**Hand-over note: arm on a ceiling rail for irradiated targets**

The customer supplies handling equipment to builders of medical-isotope plants, who install it in shielded rooms. They need an industrial six-axis arm, with gripper, that travels on a ceiling rail. It moves irradiated targets between a shuttle and storage shelves, because people may not carry them. They expect to take 150 a year.

**Work**
- Payload is 45 kg at the tool flange, tool included. The plant builders also fit other tools, so the flange must be ISO 9409-1-100-6-M8.
- A target weighs up to 30 kg, its vessel is 299 mm across, and it travels upright.
- It is lifted by a level plate, 80 mm wide and 8 mm thick, 22.5 mm above the vessel. The plate reaches 70 mm from its upright, with its free edge toward the arm. Two 12.2 mm holes, 52 mm apart, lie 20 mm from that edge.
- Reach is at least 2 m from the arm's vertical axis to the wrist centre, in every direction round that axis.
- Rail travel is at least 2.4 m, at 1 m/s empty and 0.2 m/s with a target.
- The flange returns to a taught place within ±0.5 mm.
- Loss of power or air must not let an axis sink or a target drop.

**Room**
- The rail hangs from a concrete ceiling. The free strip is 6 m by 1.4 m for the rail, its carriage and their cable gear, at both ends of travel.
- Total mass is at most 2.5 t without a target.
- Supply is 400 V three-phase and air at 6 bar.
- The room is under ionising radiation. No electronic circuits may be on the arm or rail; the cabinet stands 60 m away.
- Stays in the room are short. A worn supply line, or the wrist, must be exchangeable while the rest of the arm stays up.

---

Masses of the links are estimates until the first unit is weighed.

## Design decisions

**1. The target sets the loads, more than the 45 kg does.**
A 30 kg target leaves 15 kg for the gripper; I allow 14 kg. The target's centre lies about 0.53 m from the wrist centre, and the gripper's about 0.32 m.
- A4 and A5, worst tilt: (30 × 0.53 + 14 × 0.32) × 9.81 = 200 Nm, plus about 10 Nm for the wrist itself.
- A2, arm stretched level: (30 × 2.41 + 14 × 2.20) × 9.81 = 1,010 Nm, plus about 2,250 Nm for the arm, so 3,260 Nm.
- A3: about 1,050 Nm.

**2. Reach comes partly from the shoulder's offset.**
The shoulder stands 350 mm from the vertical axis. The link is 850 mm, and the forearm 1,020 mm with a 145 mm offset. Reach is 350 + 850 + √(1,020² + 145²) = 2,230 mm. With the shoulder on the axis, the same links reach 1,880 mm and fall short of the 2 m. Longer links would add moment at A2; the offset adds none there.

**3. The rail must resist tipping.**
Carriage, arm and target weigh about 10.4 kN. Stretched across the rail, the arm tips the carriage with about 4.9 kNm. Over 0.55 m between the roller tracks that is 8.9 kN, more than the 5.2 kN resting on each side, so one side lifts. Each of the four blocks therefore has rollers above and below its guide, and one at the edge.

The beam is one S355 box, 500 × 300 × 10 mm. Two separate beams would leave the guides' alignment to the ceiling anchors. It is made as two 2 m sections, so that each fits our mill after welding. Ten M16 bolts and two 16 mm dowels join them.

A 3.8 kW motor drives a module 4 rack through 10:1 and a 24-tooth pinion: 27 × 10 × 0.8 / 0.048 = 4.5 kN. Accelerating 1,060 kg at 1 m/s² takes 1.1 kN.

**4. A2 gets a larger reducer and no counterbalance.**
A spring or gas counterbalance would relieve A2, but adds a wearing unit in a room where stays are short. A1, A2 and A3 each have a 3.8 kW motor of the same type, and their reducers have the same flange.
- A1 and A3, 162:1: 27 × 162 × 0.8 = 3,500 Nm; the reducer is rated at 3,724 Nm.
- The same unit at A2 would run at 93% just to hold arm and target.
- A2, 201:1: 27 × 201 × 0.8 = 4,340 Nm, rated 4,300; the reducer is rated at 4,900 Nm. Holding takes 76%.

The longer A2 reducer reaches 30 mm further into the column. At 102°/s its motor turns at 3,417 rpm, under its 3,600.

A short reducer would fit A2's seat too. An 8 mm pin in that seat stands 20 mm proud, and only the longer reducer's flange has a hole for it. The case screws reach 18 mm past the flange, so a short one can't be screwed on.

**5. Iron ends at the elbow; the wrist motors sit behind it.**
Carriage, base, column and link arm are ductile iron. Arm housing, extension, fork and swing body are A356, because their weight loads A2.

The three 1.2 kW wrist motors weigh 18.5 kg together. At the wrist they would add 18.5 × 9.81 × 1.3 m = 236 Nm to A2 and A3. Instead, three nested shafts run through the forearm. A6 is coupled directly; A4 and A5 use 1:1 toothed belts.

A4 has an 81:1 reducer. A5 and A6 each have a 65/25 spur train and a 32:1 reducer, 83.2:1 in all. All three axes are rated at 230 Nm; A4 is the lowest, with 3.6 × 81 × 0.8 = 233 Nm. The A6 shaft turns at up to 4,465 rpm, so bearings at mid-span support it and the A5 tube. The first whirl is estimated at 7,700 rpm, still to be tested.

**6. A1 turns past a full circle before it meets a stop.**
A fixed stop would leave a blind sector. Here a block on the column pushes a loose steel ring through 56° either way, until the ring's tooth meets the base. A1 gets ±185°, and the buffers begin to give at ±188°.

**7. Pins hold the target; friction does not.**
Friction jaws would let go as the air leaked away, unless a strong spring closed them. The anvil is 20 mm thick and slides into the 22.5 mm gap, so it carries the weight from below. Flared fences guide the plate to 0.5 mm a side, and 1.5 mm chamfers on the pins draw the holes into line, so placing within ±0.5 mm is enough. A 63 mm cylinder lowers two 12 mm pins through the plate into the anvil. It uses 23 mm of its 25 mm stroke, which lifts their tips 5 mm clear of the plate. Check valves trap the air, and a 90 N spring keeps the pins down as it leaks away.

**8. Eighteen lines replace electronics on the arm.**
Motors carry resolvers, not electronic encoders. There are seven power cables, seven resolver cables, two hoses, one signal cable and one earth. A steel drag chain beside the beam brings them to a connector panel on the carriage, where every line parts. A worn chain line is changed alone, and the arm comes off with its harness. Beyond the panel the bundle is open, and held by ties and clamps.

## Making 150 a year

- **Large castings:** sand-cast, the hollow ones on cores, with 2° draft and 3 mm stock on machined faces. The volume justifies patterns; the hollow shapes would waste too much metal if milled from solid.
- **Beam:** sawn box with welded pads. Guide seats are milled after welding, so distortion is cut away.
- **Plates of the rail and the connector panel:** laser-cut, then drilled or tapped in jigs, but the joint plates on the mill after welding. The trailing ring is plasma-cut from 450 HB wear steel.
- **Shafts, hubs, tool flange:** turned. The spur gears are 16MnCr5, hobbed and case-hardened, then honed by a gear shop because the teeth run at up to 11.7 m/s.
- **Gripper:** aluminium cheeks, deck and back plate; stainless anvil, bar and pins where the target bears.
- **Bought:** motors, reducers, bearings, mitre gears, guides, racks, drag chain, cylinder and collision release.

## Assembly and service

1. Weld and mill the beam sections, bolt them together, level them with eight screws and anchor them. Fit guides, racks, end buffers and roller blocks.
2. Lift the carriage, with its drive, to the roller blocks.
3. Build column, A1 and A2 drives and base as one unit; bolt it up with eight M20 bolts. Add the link arm.
4. Build the wrist and the nested shafts on the bench. Fit the A3 drive to the arm housing, slide the shafts in from behind, plug the wrist onto their splines, then fit belts and wrist motors.
5. Hang the forearm at A3. Fit gripper, tray, chain, panel and harness.
6. Fill the main joints with oil, and zero all seven axes with the gauge cartridges.

To change the wrist, free the gripper's two hoses and signal cable, then undo the sixteen M8 screws at the extension's flange. Motors, belts and shafts stay in place. The screws need an angled key.

## Check against the brief

- **45 kg payload:** met at A2, which holds at 76% of its rating. Not yet shown at A4 and A5, which have the thinnest margin, 210 of 230 Nm with a 30 kg target, on estimated masses. A4 needs an efficiency of 210 / (3.6 × 81) = 72%, and A5 one of 210 / (3.6 × 83.2) = 70%; with less, the wrist motors must be larger. The 80% efficiency behind that rating, and the collision release under a target, are to be tested.
- **Tool flange:** met, ISO 9409-1-100-6-M8.
- **Target plate:** met, with 2.5 mm between anvil and vessel. The six axes can carry a target upright; the motion program must keep it so.
- **Reach, all round:** met, 2,230 mm over 370°.
- **Rail travel and speed:** met, 2,680 mm and 1.5 m/s. With a target I limit the speed to 15%, which gives 0.225 m/s.
- **±0.5 mm:** to be tested. At 2.4 m from A1 that is 0.7 arcminutes, so the play of its reducer has to be worked out too.
- **Loss of power:** met by a brake on every motor. A2 holds 40 × 201 = 8,040 Nm, against a load of 3,260. The A4 and A5 brakes act through their belts, so a broken belt frees that axis. One belt to an axis is usual in such arms, but both must be renewed well within the life that the test under radiation shows.
- **Loss of air:** the pins stay down. The collision release is fed ahead of the check valves, so it loses its air stiffening; whether its spring alone holds a target is to be tested. If not, it needs a stronger spring, and yields later in a collision.
- **Ceiling strip:** met, 5.17 × 1.21 m. The cable tray passes the beam's end by 1.02 m at one end of travel.
- **Concrete ceiling:** not yet shown. The four ceiling plates have holes for sixteen anchors, which aren't in the model. Their pull, with the arm's tipping and emergency stops, has to be worked out for the concrete of each room.
- **Mass:** met, 2,070 kg specified; my sum by links is nearer 2,180 kg.
- **Supply:** met, 400 V and 6 bar.
- **Radiation:** no electronics on board, met. The life of seals, belts, buffers, cables, greases and the acetal bush is to be tested, at a dose that the customer has yet to state.
- **Exchange in place:** met for supply lines in the chain and for the wrist. A line beyond the panel can also be changed with the arm up, but its ties must be cut and its clamps opened, which takes longer.

Other trade-offs:
- With 65 Nm brakes, an emergency stop would put an estimated 12,200 Nm on A2, against 12,250 Nm if its reducer bears 2.5 times its rating. The main motors therefore have 40 Nm brakes, which bring about 40 × 201 = 8,040 Nm. That still holds A2's 3,260 Nm, but A2 runs on about twice as far. Whether the reducer bears such stops must be tested.
- An A1 overrun at full speed brings an estimated 2.2 kJ to a 250 J buffer. Buffer and ring are then renewed. So the cabinet monitors A1 over the last 40° before each limit, and cuts its motor's power and lets its brake fall in above a quarter of full speed, at which the buffer gets 2,200 / 16 = 138 J. To slow A1 that far from full speed, the brake takes (2,200 − 138) / (40 × 162) = 0.32 rad, or 18°; the other 22° are for its delay.

We won't release the arm until the A1 monitor has been tried, the belts' life is known, and the gripper has held a target without air. The flange's return, the wrist drives' efficiency and A2's emergency stop must have passed their tests by then, and the anchors must be settled.

design.py (build123d, millimetres) builds the pieces and their assembly, and ends with product, the parts list, where each made piece names the folder of its shop programs. Its other words: bodies: what moves as one, the first standing still; joins: how the copies of a body hold; joints: a tree, each at 0 in the pose drawn; stops: copies that meet at the end of a range; couples: gears, screws, belts and cables; followers: pushed along until they touch; cables: drawn only; order: each copy with the way it comes from, and how far; show: about six seconds of the product at work; stands: false if it is held, hung or bolted down; mounted: what a wall, door or bench holds; pushed: stays until it is moved on; yearly: how many are made in a year; spec: the ratings, loads, sizes and flows of such a product; drives: what moves each axis; tools: tool points with their payload; tolerances: datums, sizes and fits that matter, by piece. Part 1 of 6:

FILE: design.py
"""Six-axis target-handling arm, 45 kg, hung from a ceiling rail, with its gripper and a target."""
import functools
import math
from bisect import bisect
from itertools import accumulate
from types import SimpleNamespace

from build123d import *


# ---------------------------------------------------------------- axes
FACE_Z = 2331  # the carriage's face above the bottom of the cable loop, where z is 0
SHOULDER_OUT, SHOULDER_DOWN = 350, 815
LINK_LENGTH, ELBOW_OFFSET, FOREARM_LENGTH, FLANGE_OUT = 850, 145, 1020, 170
POSE = {"A1": 143, "A2": -66, "A3": 101, "A4": -113.5, "A5": 60.5, "A6": -49}
A1_ZERO = 180  # the arm's zero points along the rail, where the cables wind least
LIMITS = {"A1": (A1_ZERO - 185, A1_ZERO + 185), "A2": (-135, 35), "A3": (-120, 158), "A4": (-350, 350), "A5": (-119, 119), "A6": (-350, 350)}
RAIL_TRAVEL = (-2400, 280)

# ---------------------------------------------------------------- fasteners and fits
PITCH = {3: 0.5, 4: 0.7, 5: 0.8, 6: 1, 8: 1.25, 10: 1.5, 12: 1.75, 16: 2, 20: 2.5}
CLEAR = {3: 3.4, 4: 4.5, 5: 5.5, 6: 6.6, 8: 9, 10: 11, 12: 13.5, 16: 17.5, 20: 22}
HEAD = {3: 5.5, 4: 7, 5: 8.5, 6: 10, 8: 13, 10: 16, 12: 18, 16: 24}
SOCKET = {3: 2.5, 4: 3, 5: 4, 6: 5, 8: 6, 10: 8, 12: 10, 16: 14}
SPOT = {3: 6.5, 4: 8, 5: 10, 6: 11, 8: 15, 10: 18, 12: 20, 16: 28, 20: 42}
HEXAGON = {8: (13, 6.8), 10: (16, 5), 12: (18, 7.5), 16: (24, 10), 20: (30, 12.5)}
LEAD_IN, CENTRE_DEPTH = 0.5, 2.5
SLIP, SPIGOT_SLIP, MAIN_SLIP, SNUG, TIGHT, SHRUNK, BEARING_TIGHT = 0.04, 0.12, 0.16, 0.02, 0.03, 0.09, 0.012
DOWEL_ZONE, ARM_ZONE, TOOL_ZONE = 0.04, 0.07, 0.025  # position of dowel holes, of those in the long arm housing, and of dowel hole and pilot at the tool flange
WARMED = 0.04  # aluminium that is warmed to go onto steel, and still grips it 60 K above the room
STOCK, DRAFT = 3, 2  # on castings
EDGE_BREAK, CAST_BREAK = 0.5, 1  # chamfers round a cut plate, and round a casting's milled face
KEY_W, KEY_L, KEY_SUNK = 5, 14, 3
KEYWAY_OVER = {5: 2.3, 8: 3.3, 10: 3.3, 12: 3.3}  # DIN 6885, by the key's width
KEYWAY_FREE = 0.1  # D10, in a hub that a motor is plugged into unseen, and in the input gear of A2
WASHERS = {6: (17, 3, 6.4), 8: (16, 1.6, 8.4), 20: (37, 3, 21)}  # DIN 7349 for M6, else ISO 7089
SNAP_RINGS = {15: (14.4, 1.2, 1.75), 30: (29.2, 1.5, 2.3), 45: (43.8, 1.5, 2.3)}  # by shaft: groove, thickness, width
GLANDS = {2: (2.7, 1.55), 4: (5.4, 3)}  # by an O-ring's cord: width and depth, for a squeeze of 22 to 25%
CASE_RING, FACE_RING, PILOT_RING, ROOT_RING, OUTPUT_RING = (274, 4), (130, 4), (112, 2), (104, 2), (88, 2)
RING_LEAD = 2  # a side, at 30 degrees: the mouth of a bore is wider than the O-ring that slides into it
GAUGE_THREAD, GAUGE_L, GAUGE_HOLE, GAUGE_DEPTH = 10, 16, 4, 4  # a zeroing cartridge, and the hole that its pin finds

# ---------------------------------------------------------------- rail, heights from the carriage's face
BEAM_X, BEAM_L, BEAM_W, BEAM_H, BEAM_WALL, BEAM_R = -1000, 4000, 500, 300, 10, 20
GUIDE_Y, GUIDE_W, GUIDE_T, GUIDE_Z, GUIDE_BOLT_Y, GUIDE_PITCH = 240, 100, 30, 97, 222, 100
PAD_Y, PAD_W, PAD_T, PAD_STEP, END_GAP = 182, 110, 28, 4, 5
BEAM_Z, RACK_SEAT, GUIDE_EDGE = GUIDE_Z + GUIDE_T + PAD_T, GUIDE_Z + GUIDE_T - PAD_STEP, GUIDE_Y - GUIDE_W / 2
SECTION_L, JOINT_T, JOINT_BOLT_Y, JOINT_BOLT_ZS = BEAM_L / 2, 22, 280, (225, 290, 355, 420)
TONGUE_W, TONGUE_BOLT_Z = 76, 128
PAD_L = SECTION_L - 2
RACK_MODULE, RACK_TEETH, RACK_SIZE, RACK_BOLT_Y, RACK_BOLTS = 4, 78, 40, 175, 4  # teeth and screws of a metre of rack
RACK_L = RACK_TEETH * RACK_MODULE * math.pi
RACK_LINE = GUIDE_EDGE - RACK_SIZE + RACK_MODULE
PINION_TEETH, PINION_X, PINION_Z, PINION_HUB, PINION_B, PINION_BORE = 24, 460, 56, 29, 36, 40
PINION_RECESS, END_WASHER = 6, (13.5, 44, 4)
PINION_SEAT = PINION_HUB + PINION_B - PINION_RECESS
PINION_Y = RACK_LINE - RACK_MODULE * PINION_TEETH / 2
HANGER_L, HANGER_W, HANGER_T, HANGER_XS, ANCHOR_Y, ANCHOR_HOLE = 720, 240, 20, (-1800, -240, 240, 1800), 310, 26
END_T, END_BUFFER_Y, END_BUFFER_Z, END_BUFFER, END_VENT = 20, 100, 45, 80, 30
HOOD_R, HOOD_WALL, HOOD_EAR, HOOD_EAR_T, HOOD_GAP, HOOD_OVER_BOLT = 57, 4, 78, 6, 5, 2.5
BRUSH_R, BRUSH_IN, BRUSH_TURN = 69, 12, -45
RAIL_GAUGE_X, RAIL_GAUGE_GAP, RAIL_GAUGE_SEAT = -360, 2, 73
CARRIAGE_X, CARRIAGE_W, CARRIAGE_H, CARRIAGE_FLOOR, CARRIAGE_WALL, CARRIAGE_CORNER = (-430, 600), 900, 76, 20, 20, 70
BLOCK_XS, BLOCK_Y, BLOCK_Z, BLOCK_L, BLOCK_W, BLOCK_H, ROLLER_D = (-270, 440), 335, 32, 160, 70, 153, 52
GEARBOX_PILOT, GEARBOX_PCD, GEARBOX_DROP, GEARBOX_NECK, GEARBOX_RATIO = 110, 150, 150, 150, 10
PROFILE, TRAY_X, TRAY_Y, TRAY_BOLT_Y, RUNG_XS = 40, (-1640, -20), (-740, -360), -400, (-1620, -1580, -1200, -790, -366, -80, -40)
OUTLET_X, OUTLET_Y, OUTLET_Z, OUTLET_T, OUTLET_PITCH = -1100, -600, 330, 10, 44
PANEL_X, PANEL_Z, PANEL_T, PANEL_LEG, PANEL_SCREW_YS = 110, 84, 12, 28, (-420, -395, -370)
CABLE_HOLE, CABLE_HOLE_D = (-154, -316, 0), 64
CHAIN_X, CHAIN_PITCH, CHAIN_LINKS, CHAIN_H, CHAIN_HALF, CHAIN_T = -320, 65, (20, 7, 3), 50, 110, 4  # links below, in the bend and above
CHAIN_FOOT, CHAIN_BOLT, ANCHOR_BOLT_Y, RUNNER_W, RUNNER_T, BRACKET_W, BRACKET_T = 5, (48, 101), 137, 40, 12, 90, 15
CHAIN_R = CHAIN_PITCH / 2 / math.sin(math.pi / 2 / CHAIN_LINKS[1])
CHAIN_BEND = Vector(CHAIN_X - CHAIN_LINKS[0] * CHAIN_PITCH, OUTLET_Y, RUNNER_T + CHAIN_H / 2 + CHAIN_R)
CHAIN_TOP = CHAIN_BEND + Vector(CHAIN_LINKS[2] * CHAIN_PITCH, 0, CHAIN_R + CHAIN_H / 2 + 1 + CHAIN_FOOT)

# ---------------------------------------------------------------- main joints: one motor and one reducer flange serve A1, A2 and A3
MAIN_D, MAIN_PILOT, MAIN_PILOT_L, MAIN_FLANGE, MAIN_PCD, MAIN_SCREWS = 325, 280, 35, 22, 300, 24
# A2 carries the arm with no counterbalance, so its reducer is a size larger and has a higher ratio. Its tail reaches further into the column
MAIN_SIZE = SimpleNamespace(name="Main", ratio=162, tail=0, spur=84, pinion=36, key_play=0)
SHOULDER_SIZE = SimpleNamespace(name="Shoulder", ratio=201, tail=30, spur=89, pinion=31, key_play=KEYWAY_FREE)
REDUCER_SIZES = (MAIN_SIZE, SHOULDER_SIZE, MAIN_SIZE)
TAIL_D, TAIL_GAP = 278, 4  # the cored gap round the tail also leads air to the breather
CARRIER_D, CARRIER_OUT, CARRIER_PCD, CARRIER_SCREWS, CARRIER_RECESS, CARRIER_GRIP = 236, 40, 170, 12, 4, 37
MOTOR_BACK, MOTOR_WALL, PLUG_PCD, PLUG_TURNS = 190, 40, 216, {"A1": 0, "A2": 90, "A3": 0}
BIG = SimpleNamespace(size=180, pilot=114.3, pcd=200, screw=12, hole=13.5, flange=18, length=235, shaft=35, out=58, key=10, centre=(10, 28))
SMALL = SimpleNamespace(size=100, pilot=95, pcd=115, screw=6, hole=9, flange=10, length=180, shaft=24, out=50, key=8, centre=(8, 19), shoulder=30)
A1_SEAT, SEAT_Y = 440, -105  # where the reducers' cases bear
BASE_D, BASE_FLANGE, BASE_PCD, BASE_PAIR, BASE_DOWEL = 640, 32, 570, 18, 16  # the bolts of a pair stand 18 degrees apart
BASE_DOWEL_IN, DOWEL_VENT = 20.5, 8  # the base's dowel holes are stepped, so that no pin can drop out
DIAMOND_D, DIAMOND_LAND, DIAMOND_W = 15.94, 3, 10  # the head of the base's second pin: its hole may lie 0.15 nearer to the dowel or further off
RIB_R, RIB_W, RIB_TOP = 190, 28, 355
GUARD_D, GUARD_H, GUARD_WALL, GUARD_PCD = 424, 102, 10, 366
GUARD_DOWEL, GUARD_DOWEL_TURN = 8, 105
# A1's trailing stop: a block on the column meets a buffer on a ring, and pushes the ring round the base until its tooth meets the end of its notch
DOG_RS, DOG_H, DOG_PLATE, DOG_GRIP, DOG_SCREW_TURNS, DOG_DOWEL_TURN = (164, 197), 82, 90, 70, (10, 17), 3.5
TRAIL_SEAT, TRAIL_D, TRAIL_Z, TRAIL_T, TRAIL_PLAY, TRAIL_FLOAT = 276, 320, 359, 35, 1, 0.4
NOSE_R, TOOTH_R, TOOTH_W, TOOTH_CORNER = 196, 114, 50, 11
TRAIL_BUFFER_R, TRAIL_BUFFER_L, NOSE_TURN, DOG_TURN = 179, 50, 18, 30  # the turns: from the middle of the nose, and of the block, to that of a buffer between them
A1_OVERRUN = 3  # degrees past the limit, at which the buffer begins to give
TRAIL_SWING = LIMITS["A1"][1] - A1_ZERO + A1_OVERRUN - 180 + NOSE_TURN + DOG_TURN
A1_GAUGE_Z, A2_GAUGE, A3_GAUGE = 348, -35, -35  # the height and the angles at which these axes are zeroed
DISH_D, DRUM_D, NECK_WINDOW = 580, 346, (240, 0, 592)
COLUMN_LUGS = [(-84, 588, 26, 72, 180), (-30, 566, 24, 28, 166)]  # for the transport frame: x, z, width, height, how far out
STOP_R, STOP_Y, STOP_TOP, STOP_OFFSET, BUFFER_D, BUFFER_L, LUG_W, LUG_L = 200, -128, -150, 14, 40, 28, 28, 64
STOP_CORNER_R, STOP_CREST_R = STOP_R + 32, STOP_R + 52  # the outer side of the stop block of A3
NECK_D, LINK_WALL, WINDOW_D, WINDOW_TAIL, WINDOW_TAIL_R = 268, 11, 208, 55, 75
# The ears of the link arm's zeroing cartridges: their angles, and their rows of z, from x, to x
EAR_Y, EAR_TURNS, EAR_ROWS = -170, (90, -45), ([(-110, -70, 70), (-200, -26, 26), (-218, -12, 12)], [(-50, 90, 118), (0, 90, 166), (141, 112, 161), (159, 128, 152)])
# Rows of a casting: place, from, to, half height across the parting, fullness at "from" and at "to", taper toward "from".
COLUMN_ROWS = [(464, -20, 258, 122, 3, 3, 0), (520, 30, 282, 104, 3, 3, 0), (600, 110, 352, 92, 3.5, 3.5, 0),
               (680, 170, 445, 86, 4, 4, 0), (750, 205, 488, 82, 4, 4, 0), (810, 220, 480, 78, 4, 4, 0)]
LINK_ROWS = [(0, -282, -158, 142, 7, 6, 0.08), (70, -296, -158, 135, 7, 6, 0.14), (160, -322, -160, 119, 7, 6, 0.25),
             (290, -350, -170, 104, 7, 6, 0.36), (425, -360, -176, 99, 7, 6, 0.4), (560, -351, -171, 102, 7, 6, 0.36),
             (690, -325, -161, 117, 7, 6, 0.25), (780, -301, -158, 133, 7, 6, 0.14), (LINK_LENGTH, -288, -158, 140, 7, 6, 0.08)]
ARM_ROWS = [(-218, -38, 236, 110, 7, 4, 0), (-150, -100, 242, 107, 7, 3.6, 0), (-80, -162, 246, 103, 7, 3.6, 0),
            (0, -180, 248, 101, 7, 3.6, 0), (70, -168, 248, 101, 7, 3.6, 0), (160, -98, 246, 100, 6, 3.3, 0),
            (250, 0, 242, 98, 4, 2.8, 0), (320, 46, 238, 93, 2.4, 2.2, 0), (385, 54, 236, 91, 2, 2, 0)]
ARM_WALL, ARM_FRONT, ARM_REAR, BELT_FLOOR, BELT_ROOM, SIGHT_AT = 10, 405, -215, -165, 42, (-150, 0, 150)
ARM_PADS, ARM_PAD_L, ARM_PAD_W, ARM_PAD_HOLE = [(185, 252), (-160, 248)], 34, 144, 36  # two pads for fittings lie across the housing: x, top
ARM_RIB_X, ARM_RIB_Y, ARM_RIB_Z, ARM_RIB_W = (310, 398), -86, 97, 12

# ---------------------------------------------------------------- forearm drive, along the A4 axis from A3
PLATE_T, PLATE_STEP, PLATE_FLOOR, LANTERN_L, BELT_CENTRES, BELT_SPREAD, BELT_SHIFT = 20, 7, 6.5, 50, 125, 25, 1.5
PULLEY_TEETH, PULLEY_D, PULLEY_L, BELT_W, BELT_T, RIM_D, RIM_SEAT, RIM_T = 40, 62.45, 18, 12, 1.5, 70, 56, 1.5
A5_BELT_X, A4_BELT_X, MOTOR_PULLEY_HUB, MOTOR_PULLEY_HUB_D = -213, -193, 15, 38  # both belts run over their motors' shafts
PULLEY_NOSE, PULLEY_LIP, PULLEY_HUB_D, PULLEY_SCREW_Z, PULLEY_WASHER = 4, 2, 55, 22.5, (9, 28, 3)
BELT_PORT, PLATE_DOWEL = (-191, 106, ELBOW_OFFSET - 58), 10
MOTOR_PULLEY_SEAT = SMALL.out + 1
MOTOR_PULLEY_L = MOTOR_PULLEY_SEAT + 1 + PULLEY_NOSE
A4_TUBE, A4_STOCK, A5_TUBE, A6_SHAFT, TUBE_OUT = (45, 35), 48, (30, 20), 15, 5
BEARING_BOSS_D, BEARING_BOSS_L, KEEPER_PCD = 104, 18, 82
STEADY_X, STEADY_T, STEADY_W, STEADY_GAP, STEADY_BUSH = 396, 10, 72, 1, (32, 36, 20)  # a rib and a bush catch the tubes while the wrist is off
SPLICE_Z, SPLICE_L, SPLICE_TIGHT = 480, 30, 0.06  # where the two lengths of the A5 tube meet, from its pulley
A4_SPLICE_Z = 470  # and where those of the A4 tube do
# Involute splines plug the three shafts into the wrist. They enter one after another, so that each can be turned until it does.
A4_SPLINE = SimpleNamespace(module=1, teeth=45, end=664, long=26)
A5_SPLINE = SimpleNamespace(module=1, teeth=27, end=686, long=18)
A6_SPLINE = SimpleNamespace(module=0.6, teeth=23, end=704, long=14)
SPLINE_PLAY, SPLINE_FLOAT, SPLINE_LEAD, HOB_ROOM, CHIP_ROOM = 0.1, 2, 1.5, 12, 3
A6_SHAFT_X, COUPLING_X, COUPLING_D, COUPLING_L, COUPLING_HUB, COUPLING_KEY_Y = -232, -261, 48, 41, 15, 17
EXTENSION_L, EXTENSION_FLANGE_D, EXTENSION_FLANGE, EXTENSION_PCD, EXTENSION_SPIGOT = 200, 202, 16, 184, 150
EXTENSION_NECK_D, EXTENSION_END_D, EXTENSION_END = 156, 182, 20

# ---------------------------------------------------------------- wrist: a large hollow reducer at its root turns A4, and a smaller one serves A5 and A6
ROOT_RATIO, ROOT_D, ROOT_L, ROOT_PCD, ROOT_OUTPUT_D, ROOT_OUT, ROOT_OUTPUT_PCD = 81, 160, 40, 142, 120, 44, 84
WRIST_RATIO, WRIST_D, WRIST_PILOT, WRIST_FLANGE, WRIST_PCD = 32, 140, 112, 10, 127
OUTPUT_D, OUTPUT_OUT, OUTPUT_PCD, OUTPUT_DOWEL, DOWEL_IN, HOLLOW = 96, 38, 80, 6, 10, 45
SPRING_PIN_WALL, SPRING_PIN_SLIT = 0.75, 1  # ISO 13337, as it sits in its hole
INPUT_D, INPUT_ENDS, INPUT_PCD = 57, (-8, 31), 51
HOUSING_X = ARM_FRONT + EXTENSION_L
HOUSING_L, HOUSING_SEAT, HOUSING_SPIGOT, HOUSING_GRIP = 101, 43, 100, 20
FLANGE_DOWEL, HOUSING_DOWEL_PCD = 6, 160  # two dowels clock each flange between A3 and A5
HUB_X, HUB_D, HUB_T, HUB_PCD, HUB_SPIGOT_L = 708, 174, 20, 152, 6
HUB_COLLAR_D, HUB_COLLAR_L, A4_GAUGE_X, A5_GAUGE_X = 138, 19, 697, 60
FORK_REAR = HUB_X + HUB_T - FOREARM_LENGTH
FORK_ROWS = [(FORK_REAR - STOCK, -87, 87, 87, 2, 2, 0), (-270, -84, 98, 85, 2.1, 3, 0), (-235, -79, 106, 79, 2.4, 5, 0),
             (-190, -76, 108, 73, 2.8, 6, 0), (-150, -82, 108, 69, 3, 6, 0), (-110, -97, 108, 66, 3.5, 6, 0.04),
             (-60, -103, 108, 69, 4, 6, 0.08), (-25, -103, 108, 79, 4, 6, 0.14), (0, -103, 108, 82, 4, 6, 0.16)]
PRONG_Y, THROAT_X, THROAT_R, COVER_Y, COVER_T, GASKET_T, FAR_Y = 56, -126, 46, 112, 12, 0.5, -94
COVER_NOSE_R, COVER_HALF, COVER_TAIL, SCALLOP_D, SCALLOP_DEPTH = 84, 66, -278, 18, 5
A5_SEAT, GEAR_FLOOR, GEAR_ROOM, IDLER_ROOM, OIL_WAYS = 78, 86, 52, 56, (-150, 42)
# The spur trains reduce by 2.6, so their teeth stay under 12 m/s. With odd numbers, each gear turns a tooth to the next one's gap
SPUR_MODULE, CROSS_TEETH, IDLER_TEETH, WHEEL_TEETH, SPUR_B, A5_GEAR_Y, A6_GEAR_Y = 2, 25, 51, 65, 10, 88, 100
IDLER_X = -SPUR_MODULE * (WHEEL_TEETH + IDLER_TEETH) / 2
CROSS_X = IDLER_X - SPUR_MODULE * (IDLER_TEETH + CROSS_TEETH) / 2
LARGE_MITRE = SimpleNamespace(module=2.5, teeth=32, face=13, front=37.5, back=55, hub=56, bore=A5_TUBE[0], shim=(33.6, 4), front_shim=(42, 1))
SMALL_MITRE = SimpleNamespace(module=2, teeth=20, face=8, front=15.5, back=31, hub=26, bore=A6_SHAFT, shim=(17.6, 2), front_shim=(21, 1))
MITRE_BACKLASH = 0.1
SHAFT_END, PIN_FOOT, PIN_END, SOCKET_BEARING = 12, 66, 116, 106
CARTRIDGE_D, CARTRIDGE_FLANGE_D, CARTRIDGE_FLANGE, CARTRIDGE_PCD = 85, 102, 5, 94
SLEEVE_END, CARTRIDGE_Y = [gear.back + gear.shim[1] for gear in (SMALL_MITRE, LARGE_MITRE)]
SWING_D, CHEEK_Y, CHEEK_END, A6_SEAT = 152, 54, 102, 114
COLLAR_HALF, COLLAR_RUN_OUT = 26, 24  # the collar beyond the cheeks ends at 45 degrees, and clears the prongs while a throat buffer gives
BULKHEAD, STUB_SEAL_X, SWING_PLUG_Y, DRAIN_X = (30, 60), 61, -6, 84
GAUGE_FOOT, GAUGE_H, GAUGE_RISE, GAUGE_FACE, GAUGE_HALF = 12, 44, 35, 64, 33  # the bracket of a zeroing cartridge
GAUGE_DOWEL, GAUGE_DOWEL_IN = 5, 8
TRUNNION_D, TRUNNION_CAP, TRUNNION_PCD, TRUNNION_T = 56, 90, 73, 8
THROAT_BUFFER_Z, THROAT_BUFFER_D, THROAT_BUFFER_L = 36, 18, 16  # they meet the swing body just past the limits of A5
FORK_PLUGS, PLUG_RIM_D, PLUG_RIM = [(-187, 52, -73), (-238, 58, -79)], 26, 3
FORK_PAD = (-254, -86)  # x and face of the pad for a hose holder
FORK_FIELD, FIELD_L, FIELD_W, FIELD_TILT = (-188, 4, -70.5), 70, 22, 6  # the sunk field for the rating plate
# Tool flange to ISO 9409-1-100-6-M8
ISO_D, ISO_PCD, ISO_BORE, ISO_DOWEL = 125, 100, 63, 8
FLANGE_T, FLANGE_TURN = FLANGE_OUT - A6_SEAT - OUTPUT_OUT, 15  # its screws lie between the tool's threads
B6802, B6902, B6002, B6205, B6806, B6909 = (15, 24, 5), (15, 28, 7), (15, 32, 9), (25, 52, 15), (30, 42, 7), (45, 68, 12)
SHAFT_SEAL, TUBE_SEAL, TRUNNION_SEAL, STUB_SEAL = (15, 22, 5), (30, 40, 7), (32, 52, 7), (30, 62, 7)  # lip seals

# ---------------------------------------------------------------- gripper and target, from the tool flange, z up
ADAPTER_T, RELEASE_D, RELEASE_L, RELEASE_PCD, RELEASE_OUT, TOOL_PCD = 16, 152, 72, 132, 14, 70
BACK_X, BACK_T, BACK_Z = ADAPTER_T + RELEASE_L + RELEASE_OUT, 20, (-102, 56)
GRIP_W, CHEEK_T = 96, 12
DECK_X, DECK_Z, DECK_T = (250, 366), -28, 16
ANVIL_X, ANVIL_Z, ANVIL_T = (250, 336), -102, 20
FENCE_H, FENCE_PLAY, FENCE_END, ANVIL_NOSE, BAR_GUIDE, BAR_GUIDE_D = 6, 0.5, 308, 4, (9, 37), 8
CLAMP_X, BAR_W, BAR_T, PIN_Y, PIN_D, PIN_IN, PIN_OUT = 306, 36, 14, 26, 12, 6, 18
CYLINDER_STROKE, CLAMP_STROKE = 25, 23  # the piston has 2 left when the bar is on the handle
CYLINDER, CYLINDER_H, CYLINDER_HOLES, ROD_D = 76, 70, 56.5, 16
HANDLE_Z, HANDLE_T, HANDLE_W = ANVIL_Z + ANVIL_T, 8, 80
BAR_Z = HANDLE_Z + HANDLE_T
TARGET_Z, TARGET_D, TARGET_X, FOOT_W, FOOT_T = -254, 299, (176, 356), 286, 6
FOOT_Z = TARGET_Z - TARGET_D / 2 - 1
PANEL_BUNDLE, MAIN_BUNDLE, ARM_BUNDLE, SHOULDER_BUNDLE, HOSE_BUNDLE, RAIL_BUNDLE = 55, 44, 38, 24, 21, 19  # across the packed cables
FLAT_PITCH, BUNDLE_TWIST, STRAP_D, POST_D = 11, 10, 3, 25

# ---------------------------------------------------------------- frames of the links
X, Y, Z, O = Vector(1, 0, 0), Vector(0, 1, 0), Vector(0, 0, 1), Vector(0, 0, 0)
RAIL = Pos(0, 0, FACE_Z)
BASE = RAIL * Rot(180, 0, 0)
COLUMN = BASE * Rot(0, 0, POSE["A1"])
LINK = COLUMN * Pos(SHOULDER_OUT, 0, SHOULDER_DOWN) * Rot(0, POSE["A2"], 0)
ARM = LINK * Pos(LINK_LENGTH, 0, 0) * Rot(0, POSE["A3"], 0)
FORE = ARM * Pos(0, 0, ELBOW_OFFSET)
FORK = FORE * Pos(FOREARM_LENGTH, 0, 0) * Rot(POSE["A4"], 0, 0)
SWING = FORK * Rot(0, POSE["A5"], 0)
TOOL = SWING * Pos(FLANGE_OUT, 0, 0) * Rot(POSE["A6"], 0, 0)
SHOULDER = Vector(SHOULDER_OUT, 0, SHOULDER_DOWN)


def facing(at, way):
    """The plane through at whose normal is way."""
    return Plane(Vector(at), x_dir=Y if abs(way.X) > 0.99 else (X - way * way.X).normalized(), z_dir=way)


def seat(at, way=Z, turn=0):
    return Location(facing(at, way)) * Rot(0, 0, turn)


def ring(at, way, pcd, count, start=0):
    """Points evenly spaced on a circle about way."""
    turns = [math.radians(start + 360 * k / count) for k in range(count)]
    return [facing(at, way).from_local_coords((pcd / 2 * math.cos(t), pcd / 2 * math.sin(t))) for t in turns]


def paired(radius, *turns):
    """Points on a circle about z, at these angles to either side of x."""
    return [X.rotate(Axis.Z, side * turn) * radius for turn in turns for side in (-1, 1)]


def shifted(points, by):
    return [p + by for p in points]


def spoke(angle):
    """The direction of a link that stands at this angle about y."""
    return Vector(math.cos(math.radians(angle)), 0, -math.sin(math.radians(angle)))


# ---------------------------------------------------------------- sketches and bodies
def outline(points, plane=Plane.XY):
    """A closed sketch through (u, v) or (u, v, corner radius)."""
    with BuildSketch(plane, mode=Mode.PRIVATE) as sketch:
        Polygon(*[p[:2] for p in points], align=None)
        for p in points:
            if len(p) > 2 and p[2]:
                fillet(sketch.vertices().sort_by_distance((p[0], p[1], 0))[0], p[2])
    return sketch.sketch


def oblong(u0, u1, v0, v1, r=0):
    return [(u0, v0, r), (u1, v0, r), (u1, v1, r), (u0, v1, r)]


def wrapped(circles, plane=Plane.XY):
    """The sketch that a taut band makes round circles (u, v, r), listed anticlockwise."""
    touch = []
    for (u, v, r), (u2, v2, r2) in zip(circles, circles[1:] + circles[:1]):
        touch.append(math.atan2(v2 - v, u2 - u) - math.acos((r - r2) / math.hypot(u2 - u, v2 - v)))
    on = lambda c, t: (c[0] + c[2] * math.cos(t), c[1] + c[2] * math.sin(t))
    with BuildSketch(plane, mode=Mode.PRIVATE) as sketch:
        with BuildLine():
            for k, c in enumerate(circles):
                a, b = touch[k - 1], touch[k]
                ThreePointArc(on(c, a), on(c, a + (b - a) % math.tau / 2), on(c, b))
                Line(on(c, b), on(circles[(k + 1) % len(circles)], b))
        make_face()
    return sketch.sketch


def spun(points, at=O, way=Z):
    """A solid of revolution about way, from (radius, height) or (radius, height, corner radius)."""
    return Solid.revolve(outline(points, Plane.XZ).face(), 360, Axis.Z).moved(seat(at, way))


def rod(d, start, end, at=O, way=Z, bore=0):
    return spun(oblong(bore / 2, d / 2, start, end), at, way)


def slab(points, start, end, at=O, way=Z):
    """A prism along way."""
    return Solid.extrude(outline(points, facing(Vector(at) + way * start, way)).face(), way * (end - start))


def drafted(levels, at=O, way=Z):
    """A ruled body through outlines at several heights: (height, points)."""
    return Solid.make_loft([outline(points, facing(Vector(at) + way * h, way)).wire() for h, points in levels], ruled=True)


def hexagon(across):
    return [(across / math.sqrt(3) * math.cos(k * math.pi / 3), across / math.sqrt(3) * math.sin(k * math.pi / 3)) for k in range(6)]


def octagon(across, corner):
    a, b = across / 2, across / 2 - corner
    return [(a, -b), (a, b), (b, a), (-b, a), (-a, b), (-a, -b), (-b, -a), (b, -a)]


def section(x, y0, y1, high, n0, n1, taper, lean):
    """One outline of a casting: two full curves that meet on the parting and lean in from it."""
    y, half, fine = (y0 + y1) / 2, (y1 - y0) / 2, []
    lean = min(lean * high, 0.6 * half)
    for k in range(401):
        c, s = math.cos(k * math.pi / 400), abs(math.sin(k * math.pi / 400)) * (0 < k < 400)
        power = 2 / (n1 if c > 0 else n0)
        across, rise = math.copysign(abs(c) ** power, c), s ** power
        fine.append(Vector(x, y + (half - lean * rise) * across, high * rise * (1 - taper * (1 - across) / 2)))
    run = [0, *accumulate((b - a).length for a, b in zip(fine, fine[1:]))]
    spots = [(bisect(run, s := run[-1] * k / 16) - 1, s) for k in range(1, 16)]
    points = [fine[0], *(fine[i] + (fine[i + 1] - fine[i]) * ((s - run[i]) / (run[i + 1] - run[i])) for i, s in spots), fine[-1]]
    return Wire([Edge.make_spline([Vector(p.X, p.Y, p.Z * side) for p in points],
                                  [Vector(0, -lean, way * side * high).normalized() * (run[-1] / 16) for way in (1, -1)],
                                  parameters=list(range(17)), scale=False) for side in (1, -1)])


def barrel(row, way, dome=0):
    """Rows that close a casting's end round the joint axis in this row; dome draws its "from" side in."""
    x, y0, y1, high, *rest = row
    return [(x + way * high * math.sqrt(1 - f * f), y0 + dome * (1 - f) ** 2, y1, high * f, *rest)
            for f in (0.99, 0.97, 0.93, 0.87, 0.8, 0.7, 0.6, 0.5, 0.4, 0.3, 0.2, 0.12)][::way]


def inset(rows, wall):
    return [(x, y0 + wall, y1 - wall, high - wall, *rest) for x, y0, y1, high, *rest in rows]


def flowing(rows, at=Plane.XY):
    """A smooth body through rows, resampled at even steps so that it never bulges."""
    steps = [math.hypot(b[0] - a[0], max(abs(v - u) for u, v in zip(a[1:4], b[1:4]))) for a, b in zip(rows, rows[1:])]
    rates = [[(v - u) / h for u, v in zip(a, b)] for a, b, h in zip(rows, rows[1:], steps)]
    slopes = [rates[0], *([2 * p * q / (p + q) if p * q > 0 else 0 for p, q in zip(a, b)] for a, b in zip(rates, rates[1:])), rates[-1]]
    wires, count = [], min(max(round(sum(steps) / 20), 16), 44)
    for i in range(count):
        s, k = i * sum(steps) / (count - 1), 0
        while k < len(steps) - 1 and s > steps[k]:
            s, k = s - steps[k], k + 1
        t, h = s / steps[k], steps[k]
        row = [(1 + 2 * t) * (1 - t) ** 2 * a + t * (1 - t) ** 2 * h * p + t * t * (3 - 2 * t) * b + t * t * (t - 1) * h * q
               for a, b, p, q in zip(rows[k], rows[k + 1], slopes[k], slopes[k + 1])]
        wires.append(at * section(*row, math.tan(math.radians(DRAFT))))
    return Solid.make_loft(wires)


def teeth(module, count, backlash, angle=20, tip=None, cone=1.0):
    """The outline of an involute wheel with a tooth on +x; cone is the cosine of a mitre gear's pitch angle."""
    pitch, alpha = module * count / 2 / cone, math.radians(angle)
    base, root, tip = pitch * math.cos(alpha), pitch - 1.25 * module, tip or pitch + module
    involute = lambda a: math.tan(a) - a
    half = lambda r: ((math.pi * module - 2 * backlash) / 4 / pitch + involute(alpha) - involute(math.acos(min(base / r, 1)))) / cone
    seen = lambda r: r if cone == 1 else module * count / 2 * r / (2 * pitch - r)  # from the back cone to the plane of the pitch circle
    spot = lambda r, t: (seen(r) * math.cos(t), seen(r) * math.sin(t))
    radii, step, edges = [root + (tip - root) * k / 4 for k in range(5)], math.tau / count, []
    for t in (k * step for k in range(count)):
        edges += [Edge.make_spline([Vector(spot(r, t - half(r))) for r in radii]),
                  Edge.make_three_point_arc(spot(tip, t - half(tip)), spot(tip, t), spot(tip, t + half(tip))),
                  Edge.make_spline([Vector(spot(r, t + half(r))) for r in radii[::-1]]),
                  Edge.make_three_point_arc(spot(root, t + half(root)), spot(root, t + step / 2), spot(root, t + step - half(root)))]
    return Wire(edges)


# ---------------------------------------------------------------- machined features: each cuts the piece that is being built, and is kept for its program
FEATURES, _open = {}, []


def piece(make):
    """Builds a piece once, and keeps its features under its function's name."""
    @functools.cache
    @functools.wraps(make)
    def build(*sizes):
        _open.append([])
        part = make(*sizes)
        FEATURES[make.__name__] = _open.pop()
        return part
    return build


def feature(kind, **sizes):
    _open[-1].append(SimpleNamespace(kind=kind, **sizes))


def cut_at(points, way, profile):
    tool = spun(profile)
    add([tool.moved(seat(p, way)) for p in points], mode=Mode.SUBTRACT)


def faced(name, at, way, wide, long, stock=STOCK, wall=False):
    """A flat face, wide by long about at; open all round, or with a wall along one side."""
    feature("face", name=name, at=Vector(at), way=way, wide=wide, long=long, stock=stock, wall=wall)
    add(slab(oblong(-wide / 2, wide / 2, -long / 2, long / 2), 0, stock + 1, at, way), mode=Mode.SUBTRACT)


def rimmed(name, at, way, d, inner):
    """An open flat face between two circles."""
    bored(name, at, way, d, 0, cored=inner, over=STOCK, fit=False)


def bored(name, at, way, d, depth, cored=0, over=0, fit=True, lead=(LEAD_IN, 45)):
    """A round seat or recess, from a hole of cored; metal stands up to over above its mouth. A fit has a lead-in: (width, angle to the axis)."""
    feature("bore", name=name, at=Vector(at), way=way, d=d, depth=depth, cored=cored, over=over, fit=fit, lead=lead)
    mouth = [(d / 2, -lead[0] / math.tan(math.radians(lead[1]))), (d / 2 + lead[0], 0), (0, 0)] if fit else [(d / 2, over + 1), (0, over + 1)]
    cut_at([at], way, [(0, -depth), (d / 2, -depth), *mouth])


def pocketed(name, sketch, at, way, depth, cored=0):
    """A pocket of this sketch, which lies in its mouth; cored is the stock in a cast one."""
    feature("pocket", name=name, sketch=sketch, at=Vector(at), way=way, depth=depth, cored=cored)
    extrude(sketch, depth, dir=-way, mode=Mode.SUBTRACT)


def shouldered(name, sketch, at, way, depth):
    """Leaves a boss of this sketch, which lies in its top; the metal round it is less than a cutter wide."""
    feature("boss", name=name, sketch=sketch, at=Vector(at), way=way, depth=depth)
    extrude(Face(Wire.make_circle(sketch.bounding_box().diagonal / 2, facing(at, way)), [sketch.face().outer_wire()]), depth, dir=-way, mode=Mode.SUBTRACT)


def drilled(name, points, way, d, depth, through=True):
    """A blind hole ends in the drill's point of 118 degrees."""
    feature("drill", name=name, points=points, way=way, d=d, depth=depth, through=through)
    point = 0 if through else d / 2 / math.tan(math.radians(59))
    cut_at(points, way, [(0, -depth - point), (d / 2, -depth), (d / 2, 0), (0, 0)])


def sunk(name, points, way, screw, over):
    """Flat seats for screw heads at points, under as much as over of metal."""
    feature("sink", name=name, points=points, way=way, d=SPOT[screw], over=over)
    cut_at(points, way, oblong(0, SPOT[screw] / 2, 0, over))


def reamed(name, points, way, d, depth, through=False):
    feature("ream", name=name, points=points, way=way, d=d, depth=depth, through=through)
    pilot = [(0, -depth)] if through else [(0, -depth - 2), (d / 2 - 0.1, -depth - 2), (d / 2 - 0.1, -depth)]
    cut_at(points, way, [*pilot, (d / 2, -depth), (d / 2, -LEAD_IN), (d / 2 + LEAD_IN, 0), (0, 0)])


def vented(name, points, way, d, depth, vent, thickness):
    """Reamed holes whose drill point of 118 degrees opens into a vent."""
    drilled(f"vents of the {name}", points, way, vent, thickness)
    reamed(name, points, way, d, depth)
    r, floor = d / 2 - 0.1, -depth - 2
    cut_at(points, way, [(0, floor - r / math.tan(math.radians(59))), (r, floor), (0, floor)])


def tapped(name, points, way, d, depth, through=False, pitch=None, over=0):
    """Threads to depth; the tap drill of a blind one runs on by two and a half pitches."""
    pitch = pitch or PITCH[d]
    core, deep = math.floor((d - pitch) * 10 + 0.51) / 10, depth + (0 if through else 2.5 * pitch)
    feature("tap", name=name, points=points, way=way, d=d, depth=depth, through=through, pitch=pitch, core=core, deep=deep, over=over)
    pilot = [(0, -depth)] if through else [(0, -deep), (core / 2, -deep), (core / 2, -depth)]
    cut_at(points, way, [*pilot, (d / 2, -depth), (d / 2, over), (0, over)])


def turned(outside, inside=(), edge=LEAD_IN):
    """A turned body about z from (diameter, from, to) steps outside and inside, with its edges broken."""
    skin = [(d / 2, z) for d, *zs in outside for z in zs]
    hole = [(d / 2, z) for d, *zs in inside for z in zs] or [(0, skin[0][1]), (0, skin[-1][1])]
    loop, broken = skin + hole[::-1], []
    for a, b, c in zip(loop[-1:] + loop, loop, loop[1:] + loop[:1]):
        u, v = Vector(b) - Vector(a), Vector(c) - Vector(b)
        size = min(edge, round(min(u.length, v.length) / 3, 1))
        corner = b[0] and size and u.normalized().cross(v.normalized()).Z > 0.9
        broken.append([tuple(Vector(b) - u.normalized() * size)[:2], tuple(Vector(b) + v.normalized() * size)[:2]] if corner else [b])
    skin, hole = sum(broken[:len(skin)], []), sum(broken[len(skin):], [])
    feature("turn", outside=skin, inside=hole[::-1])
    revolve(outline(skin + hole, Plane.XZ), Axis.Z)


def plate(sketch, thick, low=0):
    """A plate of this sketch, from z = low up."""
    feature("plate", sketch=sketch, thick=thick, low=low)
    extrude(sketch.moved(Pos(0, 0, low)), thick, dir=Z)


def chamfered(body):
    """Breaks the rim of a plate on both sides."""
    for way in (Z, -Z):
        edge = body.faces().sort_by(Axis(O, way))[-1].outer_wire()
        feature("edge", wire=edge, way=way, size=EDGE_BREAK)
        chamfer(edge.edges(), EDGE_BREAK)


def deburred(points, way, d):
    """Breaks the mouths of open holes."""
    feature("mouth", points=points, way=way, d=d, size=EDGE_BREAK)
    cut_at(points, way, [(0, -2 * EDGE_BREAK), (d / 2 - EDGE_BREAK, -2 * EDGE_BREAK), (d / 2 + EDGE_BREAK, 0), (0, 0)])


def hobbed(module, count, start, end, backlash):
    feature("hob", module=module, teeth=count, start=start, end=end, backlash=backlash)
    outer = module * (count / 2 + 1)
    gaps = Face(Wire.make_circle(outer + 2), [teeth(module, count, backlash, tip=outer + 0.2)])
    extrude(gaps.moved(Pos(0, 0, start)), end - start, dir=Z, mode=Mode.SUBTRACT)


def centre_hole(z):
    """For the tailstock, in an end that looks along -z."""
    cut_at([Z * z], -Z, [(0, -CENTRE_DEPTH), (CENTRE_DEPTH * math.tan(math.radians(30)), 0), (0, 0)])


def keyseat(d, z):
    """A seat for the 5 x 5 key on the +x side of a shaft of d."""
    feature("keyseat", at=Vector(d / 2, 0, z), way=X, wide=KEY_W, long=KEY_L, depth=KEY_SUNK)
    slot = wrapped([(0, (KEY_W - KEY_L) / 2, KEY_W / 2), (0, (KEY_L - KEY_W) / 2, KEY_W / 2)], facing((d / 2 - KEY_SUNK, 0, z), X))
    extrude(slot, KEY_SUNK + 1, dir=X, mode=Mode.SUBTRACT)


def key_room(bore, start, end, wide=KEY_W, play=0):
    return slab(oblong(0, bore / 2 + KEYWAY_OVER[wide], -(wide + play) / 2, (wide + play) / 2), start, end)


def keyway(bore, start, end, wide=KEY_W):
    feature("keyway", wide=wide, to=bore / 2 + KEYWAY_OVER[wide], start=start, end=end)
    add(key_room(bore, start, end, wide), mode=Mode.SUBTRACT)


def grooved(d, root, start, end):
    feature("groove", d=d, root=root, start=start, end=end)
    add(rod(d + 2, start, end, bore=root), mode=Mode.SUBTRACT)


def spline_blank(spline, d, start, end):
    """The last steps of a shaft of d, from start to the end of its spline."""
    tip, neck = spline.module * (spline.teeth + 2), end - spline.long - HOB_ROOM
    return [(d, start, neck), (tip, neck + HOB_ROOM / 2, end - SPLINE_LEAD), (tip - 2 * SPLINE_LEAD, end)]


def splined(spline, end):
    """The teeth on a shaft's end, and a neck for the hob to run out."""
    start = end - spline.long
    grooved(spline.module * (spline.teeth + 2), spline.module * (spline.teeth - 3), start - HOB_ROOM, start)
    hobbed(spline.module, spline.teeth, start, end, SPLINE_PLAY)


def spline_section(spline):
    return teeth(spline.module, spline.teeth, 0, tip=spline.module * (spline.teeth / 2 + 1.2))


def spline_room(spline, start, end):
    return Solid.extrude(Face(spline_section(spline)).moved(Pos(0, 0, start)), Z * (end - start))


def socket_bore(spline, start, mouth):
    """The last steps of a bore that takes a spline."""
    minor = spline.module * (spline.teeth - 2)
    return [(minor, start, mouth - SPLINE_LEAD), (minor + 2 * SPLINE_LEAD, mouth)]


def socketed(spline, mouth):
    """The teeth in a socket that opens along +z, and a groove behind them for the broach's chips."""
    start, minor, root = mouth - spline.long, spline.module * (spline.teeth - 2), spline.module * (spline.teeth + 3)
    feature("undercut", d=minor, root=root, start=start - CHIP_ROOM, end=start)
    feature("spline", section=spline_section(spline), start=start, end=mouth)
    add([rod(root, start - CHIP_ROOM, start), spline_room(spline, start - 1, mouth)], mode=Mode.SUBTRACT)


def ring_grooves(*rings):
    """Each snap ring is (shaft, the z that it bears on, the side of that on which it lies)."""
    for d, z, side in rings:
        root, thick, _ = SNAP_RINGS[d]
        grooved(d, root, *sorted((z, z + side * (thick + 0.1))))


def gauge_thread(points, way, wall):
    """For a zeroing cartridge, through a wall."""
    tapped("zeroing cartridge", points, way, GAUGE_THREAD, wall + 0.5, through=True)

def gauge_hole(at, way):
    """The pin of a zeroing cartridge enters it at one place of the axis."""
    reamed("gauge hole", [at], way, GAUGE_HOLE, GAUGE_DEPTH)


def sealed_pilot(name, at, way, depth, cored=0, over=0):
    """A pilot of the wrist, with the gland of its O-ring at the mouth."""
    wide, deep = GLANDS[PILOT_RING[1]]
    bored("O-ring gland", at, way, WRIST_PILOT + 2 * wide, deep, cored=cored, over=over, fit=False)
    bored(name, at - way * deep, way, WRIST_PILOT, depth - deep, cored=cored)


# ---------------------------------------------------------------- fits and hole patterns that two pieces share
def housed(bearing):
    """The N7 bore for a bearing's outer ring."""
    return round(bearing[1] - BEARING_TIGHT, 3)


def shafted(d):
    """The k5 seat for a bearing's inner ring or a gear."""
    return round(d + BEARING_TIGHT, 3)


def case_holes(at, way):
    return ring(at, way, MAIN_PCD, MAIN_SCREWS, 180 / MAIN_SCREWS)


def carrier_holes(at, way):
    return ring(at, way, CARRIER_PCD, CARRIER_SCREWS, 180 / CARRIER_SCREWS)


def motor_holes(motor, at, way):
    return ring(at, way, motor.pcd, 4, 45)


def oil_holes(at, way, joint="A1"):
    return ring(at, way, PLUG_PCD, 2, PLUG_TURNS[joint])


def input_holes(z):
    return ring(Z * z, Z, INPUT_PCD, 4, 45)


def rack_holes(metres):
    return [((k + 0.5) / RACK_BOLTS - metres / 2) * RACK_L for k in range(RACK_BOLTS * metres)]


def guide_holes(long):
    return [(k + 0.5) * GUIDE_PITCH - long / 2 for k in range(round(long / GUIDE_PITCH))]


def wrist_holes(at, way, threaded):
    """A wrist reducer's case has eight threads and eight plain holes in turn."""
    return ring(at, way, WRIST_PCD, 8, 22.5 * threaded)


def root_holes(at):
    return ring(at, Z, ROOT_PCD, 8, 22.5)


def cartridge_holes(at, way):
    """None lies under the idler."""
    return ring(at, way, CARTRIDGE_PCD, 6)[1:]


def output_holes(at, way, turn=0, pcd=OUTPUT_PCD):
    """A wrist reducer's output has twelve plain holes, and between them four for dowels and eight threads."""
    places = ring(at, way, pcd, 24, turn)
    return SimpleNamespace(plain=places[1::2], dowels=places[::6], threads=places[2::6] + places[4::6])


GUIDE_XS = guide_holes(BEAM_L)
JOINT_ZS = (TONGUE_BOLT_Z - 24, BEAM_Z + BEAM_H + 12)
JOINT_MIDDLE = Y * (sum(JOINT_ZS) / 2)
JOINT_BOLTS = [Vector(side * y, z, 0) for side in (-1, 1) for y, z in ((TONGUE_W / 4, TONGUE_BOLT_Z), *[(JOINT_BOLT_Y, z) for z in JOINT_BOLT_ZS])]
JOINT_DOWELS = [Vector(side * JOINT_BOLT_Y, sum(JOINT_BOLT_ZS[:2]) / 2, 0) for side in (-1, 1)]
JACK_SCREWS = [Y * (side * ANCHOR_Y) for side in (-1, 1)]
BUFFER_STUDS = [Vector(side * END_BUFFER_Y, END_BUFFER_Z, END_T) for side in (-1, 1)]
GAUGE_SCREWS, GAUGE_DOWELS = wrist_holes(O, Z, True)[1:3], ring(O, Z, WRIST_PCD, 16, 11.25)[3:5]
RAIL_GAUGE = Vector(RAIL_GAUGE_X, RAIL_GAUGE_GAP - GUIDE_EDGE - GAUGE_FACE, RAIL_GAUGE_SEAT)
BRUSH_WAY, BRUSH_Z = X.rotate(Axis.Z, BRUSH_TURN), PINION_Z + PINION_HUB + PINION_B / 2 - CARRIAGE_FLOOR
BLOCK_HOLES = [Vector(u * 60, v * 20, 0) for u in (-1, 1) for v in (-1, 1)]
BLOCKS = [Vector(x, side * BLOCK_Y, BLOCK_Z) for side in (1, -1) for x in BLOCK_XS]
BLOCK_SEAT = 13  # screw heads lie flush in the carriage's face
BASE_BOLTS, BASE_DOWELS = [at for side in (-1, 1) for at in ring(O, Z, BASE_PCD, 4, 45 + side * BASE_PAIR / 2)], ring(O, Z, BASE_PCD, 2)
GUARD_SCREWS, GUARD_DOWELS = ring(Z * A1_SEAT, Z, GUARD_PCD, 6, 30), paired(GUARD_PCD / 2, GUARD_DOWEL_TURN)
DOG_SCREWS, DOG_DOWELS = paired(sum(DOG_RS) / 2, *DOG_SCREW_TURNS), paired(sum(DOG_RS) / 2, DOG_DOWEL_TURN)
SIZE_PIN = X * (MAIN_PCD / 2)  # from A2's axis, between two case screws; only the longer reducer has a hole for this pin
PINION_AT = Vector(PINION_X, PINION_Y, 0)
GEARBOX_SCREWS = ring(PINION_AT + Z * (CARRIAGE_FLOOR - 1), Z, GEARBOX_PCD, 4, 45)
TRAY_SCREWS = [Vector(x, y, 0) for y in (TRAY_Y[1], TRAY_BOLT_Y) for x in RUNG_XS[4:]]
RUNNER_XS = (RUNG_XS[0], *RUNG_XS[2:5])
*OUTLETS, EARTH_STUD = [Vector(OUTLET_Y + (k % 5 - 2) * OUTLET_PITCH, OUTLET_Z + (k // 5 - 1.5) * OUTLET_PITCH, 0) for k in range(18)]
POWER_SLOTS, SIGNAL_SLOTS, AIR_SLOTS = range(0, 14, 2), (*range(1, 14, 2), 16), (14, 15)
*COUPLERS, EARTH_BOLT = [Vector(OUTLET_Y + (k // 3 - 2.5) * OUTLET_PITCH, PANEL_Z + (k % 3 - 1) * OUTLET_PITCH, 0) for k in range(18)]
PANEL_SCREWS = [Vector(PANEL_X + PANEL_T / 2, y, 0) for y in PANEL_SCREW_YS]
RUNNER_YS = [OUTLET_Y + side * CHAIN_HALF for side in (-1, 1)]
HOOD_SCREWS = [X * (side * HOOD_EAR) for side in (-1, 1)]
MOTOR_Y, CARRIER_Y = SEAT_Y + MOTOR_BACK, SEAT_Y - CARRIER_OUT
BELT_MOTORS = [(side * BELT_CENTRES * math.sin(math.radians(BELT_SPREAD)), -BELT_CENTRES * math.cos(math.radians(BELT_SPREAD))) for side in (-1, 1)]
PLATE_SCREWS = [(side * y, z) for side in (-1, 1) for y, z in ((88, -24), (52, 58), (24, -172))]
PLATE_DOWELS = [(side * 84, 0) for side in (-1, 1)]
COVER_SCREWS = [(x, side * z) for side in (-1, 1) for x, z in ((68, 36), (0, 77), (-68, 64), (-136, 59), (-204, 59), (-266, 38))]
CHEEK_SCREWS = [(BACK_X + BACK_T / 2, z) for z in (-84, -22, 40)] + [(x, DECK_Z + DECK_T / 2) for x in (262, 354)] + [(x, ANVIL_Z + ANVIL_T / 2) for x in (262, 284, 324)]
CYLINDER_SCREWS = [Vector(u * CYLINDER_HOLES / 2, v * CYLINDER_HOLES / 2, 0) for u in (-1, 1) for v in (-1, 1)]
VALVES, VALVE_HOLES = [(222, 10), (222, -16)], (-10, 10)
# Buffers end A2 and A3 a little beyond their limits: (angle of the buffer's seat, side on which the buffer stands)
A2_STOPS = [(LIMITS["A2"][1] + STOP_OFFSET, -1), (LIMITS["A2"][0] - STOP_OFFSET, 1)]
A3_STOPS = [(180 - LIMITS["A3"][1] - STOP_OFFSET, 1), (-180 - LIMITS["A3"][0] + STOP_OFFSET, -1)]
# Rods of the cable clamps: where each enters its casting, the way it stands, its length
CARRIAGE_ROD, COIL_ROD, COLUMN_ROD = (Vector(-385, -30, 0), -Z, 134), (Vector(300, -280, 0), -Z, 24), (Vector(222, -142, 454), -Z, 24)
PANEL_ROD = (Vector(20, -375, CARRIAGE_FLOOR), Z, 24)
# The shoulder's loop has a tie mount on the link arm's edge, and clamps behind the column's drum and neck
LOOP_MOUNT, MOUNT_FOOT, MOUNT_H, MOUNT_REACH = (Vector(100, -288, -103), Vector(0, -1, -1).normalized()), 3, 9, 10
LOOP_RODS = [(SHOULDER + spoke(42) * 146 + Y * 82, (spoke(42) * 26 + Y * 32).normalized(), 24), (Vector(215, 100, 660), Y, 24)]
BREATHER = (SHOULDER + spoke(40) * (DRUM_D / 2 - 2) - Y * 55, spoke(40))


def pad_seat(pad, side):
    """A place on the drafted top of one of the arm housing's pads, and the way it looks."""
    x, top = ARM_PADS[pad]
    return Vector(x, side * ARM_PAD_HOLE, top - ARM_PAD_HOLE * math.tan(math.radians(DRAFT))), Z.rotate(Axis.X, -side * DRAFT)


ARM_ROD, HOSE_ROD = (*pad_seat(0, -1), 24), (Vector(330, -79, 199), Vector(0, -75, 52).normalized(), 24)
LINK_FLOOR = CARRIER_Y - CARRIER_GRIP - STOCK
LINK_RODS = [(Vector(x, LINK_FLOOR, 0), -Y, 24) for x in (40, LINK_LENGTH - 40)]
GRIPPER_ROD, ROD_IN = (Vector(BACK_X + BACK_T / 2, 0, BACK_Z[1]), Z, 24), 16


def stop_seat(centre, angle, side):
    """Where a buffer sits on the drafted flank of its block, and the way it points."""
    across, slope = spoke(angle + 90 * side), math.tan(math.radians(DRAFT))
    return centre + spoke(angle) * STOP_R + Y * STOP_Y, (across - Y * slope).normalized()


# ================================================================ rail
@piece
def make_beam():
    # two bolted sections, so that each goes on the mill after welding
    with BuildPart() as p:
        with BuildSketch(Plane.YZ):
            RectangleRounded(BEAM_W, BEAM_H, BEAM_R)
            RectangleRounded(BEAM_W - 2 * BEAM_WALL, BEAM_H - 2 * BEAM_WALL, BEAM_R - BEAM_WALL, mode=Mode.SUBTRACT)
        extrude(amount=(SECTION_L - JOINT_T) / 2, both=True)
    return p.part


@piece
def make_guide_pad():
    """z = 0 is the guide's seat. The guide's edge lies against the step, and the rack's back against the guide; it fits either way round."""
    edge, rack = GUIDE_EDGE - PAD_Y, [side * (x + SECTION_L / 2) for x in rack_holes(4) if x < 0 for side in (-1, 1)]
    with BuildPart() as p:
        add(slab(oblong(-PAD_L / 2, PAD_L / 2, -PAD_W / 2, PAD_W / 2), -PAD_STEP - STOCK, PAD_T))
        faced("rack seat", Z * -PAD_STEP, -Z, PAD_L, PAD_W)
        faced("guide seat", Y * ((edge + PAD_W / 2) / 2), -Z, PAD_L, PAD_W / 2 - edge, stock=PAD_STEP, wall=True)
        tapped("guide bolts", [Vector(x, GUIDE_BOLT_Y - PAD_Y, 0) for x in guide_holes(SECTION_L)], -Z, 12, 18)
        tapped("rack screws", [Vector(x, RACK_BOLT_Y - PAD_Y, -PAD_STEP) for x in rack], -Z, 10, 19)
    return p.part


@piece
def make_joint_plate():
    """z = 0 is faced, and the dowel holes reamed, from the guide seats. Its ears stand above the carriage's rollers, and its tongue clamps the beam's underside."""
    half, ear, (tip, top) = BEAM_W / 2, JOINT_BOLT_Y + 24, JOINT_ZS
    side = [(TONGUE_W / 2, tip, 15), (TONGUE_W / 2, BEAM_Z, 6), (half, BEAM_Z, 10), (half, JOINT_BOLT_ZS[0] - 32, 6), (ear, JOINT_BOLT_ZS[0] - 24, 15), (ear, top, 15)]
    with BuildPart() as p:
        with BuildSketch() as sheet:
            add(outline(side + [(-y, z, r) for y, z, r in side[::-1]]))
            add(outline(oblong(50 - half, half - 50, BEAM_Z + 50, BEAM_Z + BEAM_H - 50, 30)), mode=Mode.SUBTRACT)
        plate(sheet.sketch, JOINT_T + STOCK, -STOCK)
        faced("joint face", JOINT_MIDDLE, -Z, 2 * ear + 4, top - tip + 4)
        chamfered(p)
        drilled("bolts", shifted(JOINT_BOLTS, Z * JOINT_T), Z, CLEAR[16], JOINT_T)
        reamed("dowels", JOINT_DOWELS, -Z, BASE_DOWEL, JOINT_T, through=True)
    return p.part


@piece
def make_ceiling_plate():
    anchors = [Vector(u * 75, v * ANCHOR_Y, HANGER_T) for u in (-1, 1) for v in (-1, 1)]
    with BuildPart() as p:
        plate(outline(oblong(-HANGER_W / 2, HANGER_W / 2, -HANGER_L / 2, HANGER_L / 2, 20)), HANGER_T)
        chamfered(p)
        drilled("ceiling anchors", anchors, Z, ANCHOR_HOLE, HANGER_T)
        deburred(anchors, Z, ANCHOR_HOLE)
        deburred(shifted(anchors, Z * -HANGER_T), -Z, ANCHOR_HOLE)
        tapped("levelling screws", JACK_SCREWS, -Z, 16, HANGER_T, through=True)
        deburred(JACK_SCREWS, -Z, 16)
        deburred(shifted(JACK_SCREWS, Z * HANGER_T), Z, 16)
    return p.part


@piece
def make_end_plate():
    half, vent = BEAM_W / 2 + 12, [Vector(0, BEAM_Z + BEAM_H / 2, END_T)]
    with BuildPart() as p:
        plate(outline([(-170, 0, 15), (170, 0, 15), (half, GUIDE_Z, 15), (half, BEAM_Z + BEAM_H + 12, 15), (-half, BEAM_Z + BEAM_H + 12, 15), (-half, GUIDE_Z, 15)]), END_T)
        chamfered(p)
        drilled("vent", vent, Z, END_VENT, END_T)
        deburred(vent, Z, END_VENT)
        tapped("buffers", BUFFER_STUDS, Z, 12, END_T, through=True)
        deburred(BUFFER_STUDS, Z, 12)
    return p.part


def connector_threads(places, earth, thick):
    tapped("power connectors", [places[k] + Z * thick for k in POWER_SLOTS], Z, 25, thick, through=True, pitch=1.5)
    tapped("signal connectors and air", [places[k] + Z * thick for k in SIGNAL_SLOTS + AIR_SLOTS], Z, 20, thick, through=True, pitch=1.5)
    tapped("earth stud", [earth + Z * thick], Z, 8, thick, through=True)


@piece
def make_connector_plate():
    tip, root, low, top = OUTLET_Y - 118, OUTLET_Y + 118, OUTLET_Z - 94, OUTLET_Z + 94
    with BuildPart() as p:
        plate(outline([(tip, low, 12), (root, low, 40), (-BEAM_W / 2, BEAM_Z + 45), (-BEAM_W / 2, top), (tip, top, 12)]), OUTLET_T)
        chamfered(p)
        connector_threads(OUTLETS, EARTH_STUD, OUTLET_T)
    return p.part


@piece
def make_connector_panel():
    """The chain's lines plug into one side and the arm's harness into the other. Its leg is screwed under the carriage."""
    tip, root, top, toe = OUTLET_Y - 138, OUTLET_Y + 138, PANEL_Z + 72, PANEL_SCREW_YS[-1] + 12
    with BuildPart() as p:
        plate(outline([(tip, PANEL_Z - 72, 12), (OUTLET_Y, -PANEL_LEG, 40), (toe, -PANEL_LEG, 4), (toe, 0), (root, 0, 8), (root, top, 12), (tip, top, 12)]), PANEL_T)
        chamfered(p)
        connector_threads(COUPLERS, EARTH_BOLT, PANEL_T)
        drilled("screws", [Vector(y, -PANEL_LEG, PANEL_T / 2) for y in PANEL_SCREW_YS], -Y, CLEAR[6], PANEL_LEG)
    return p.part
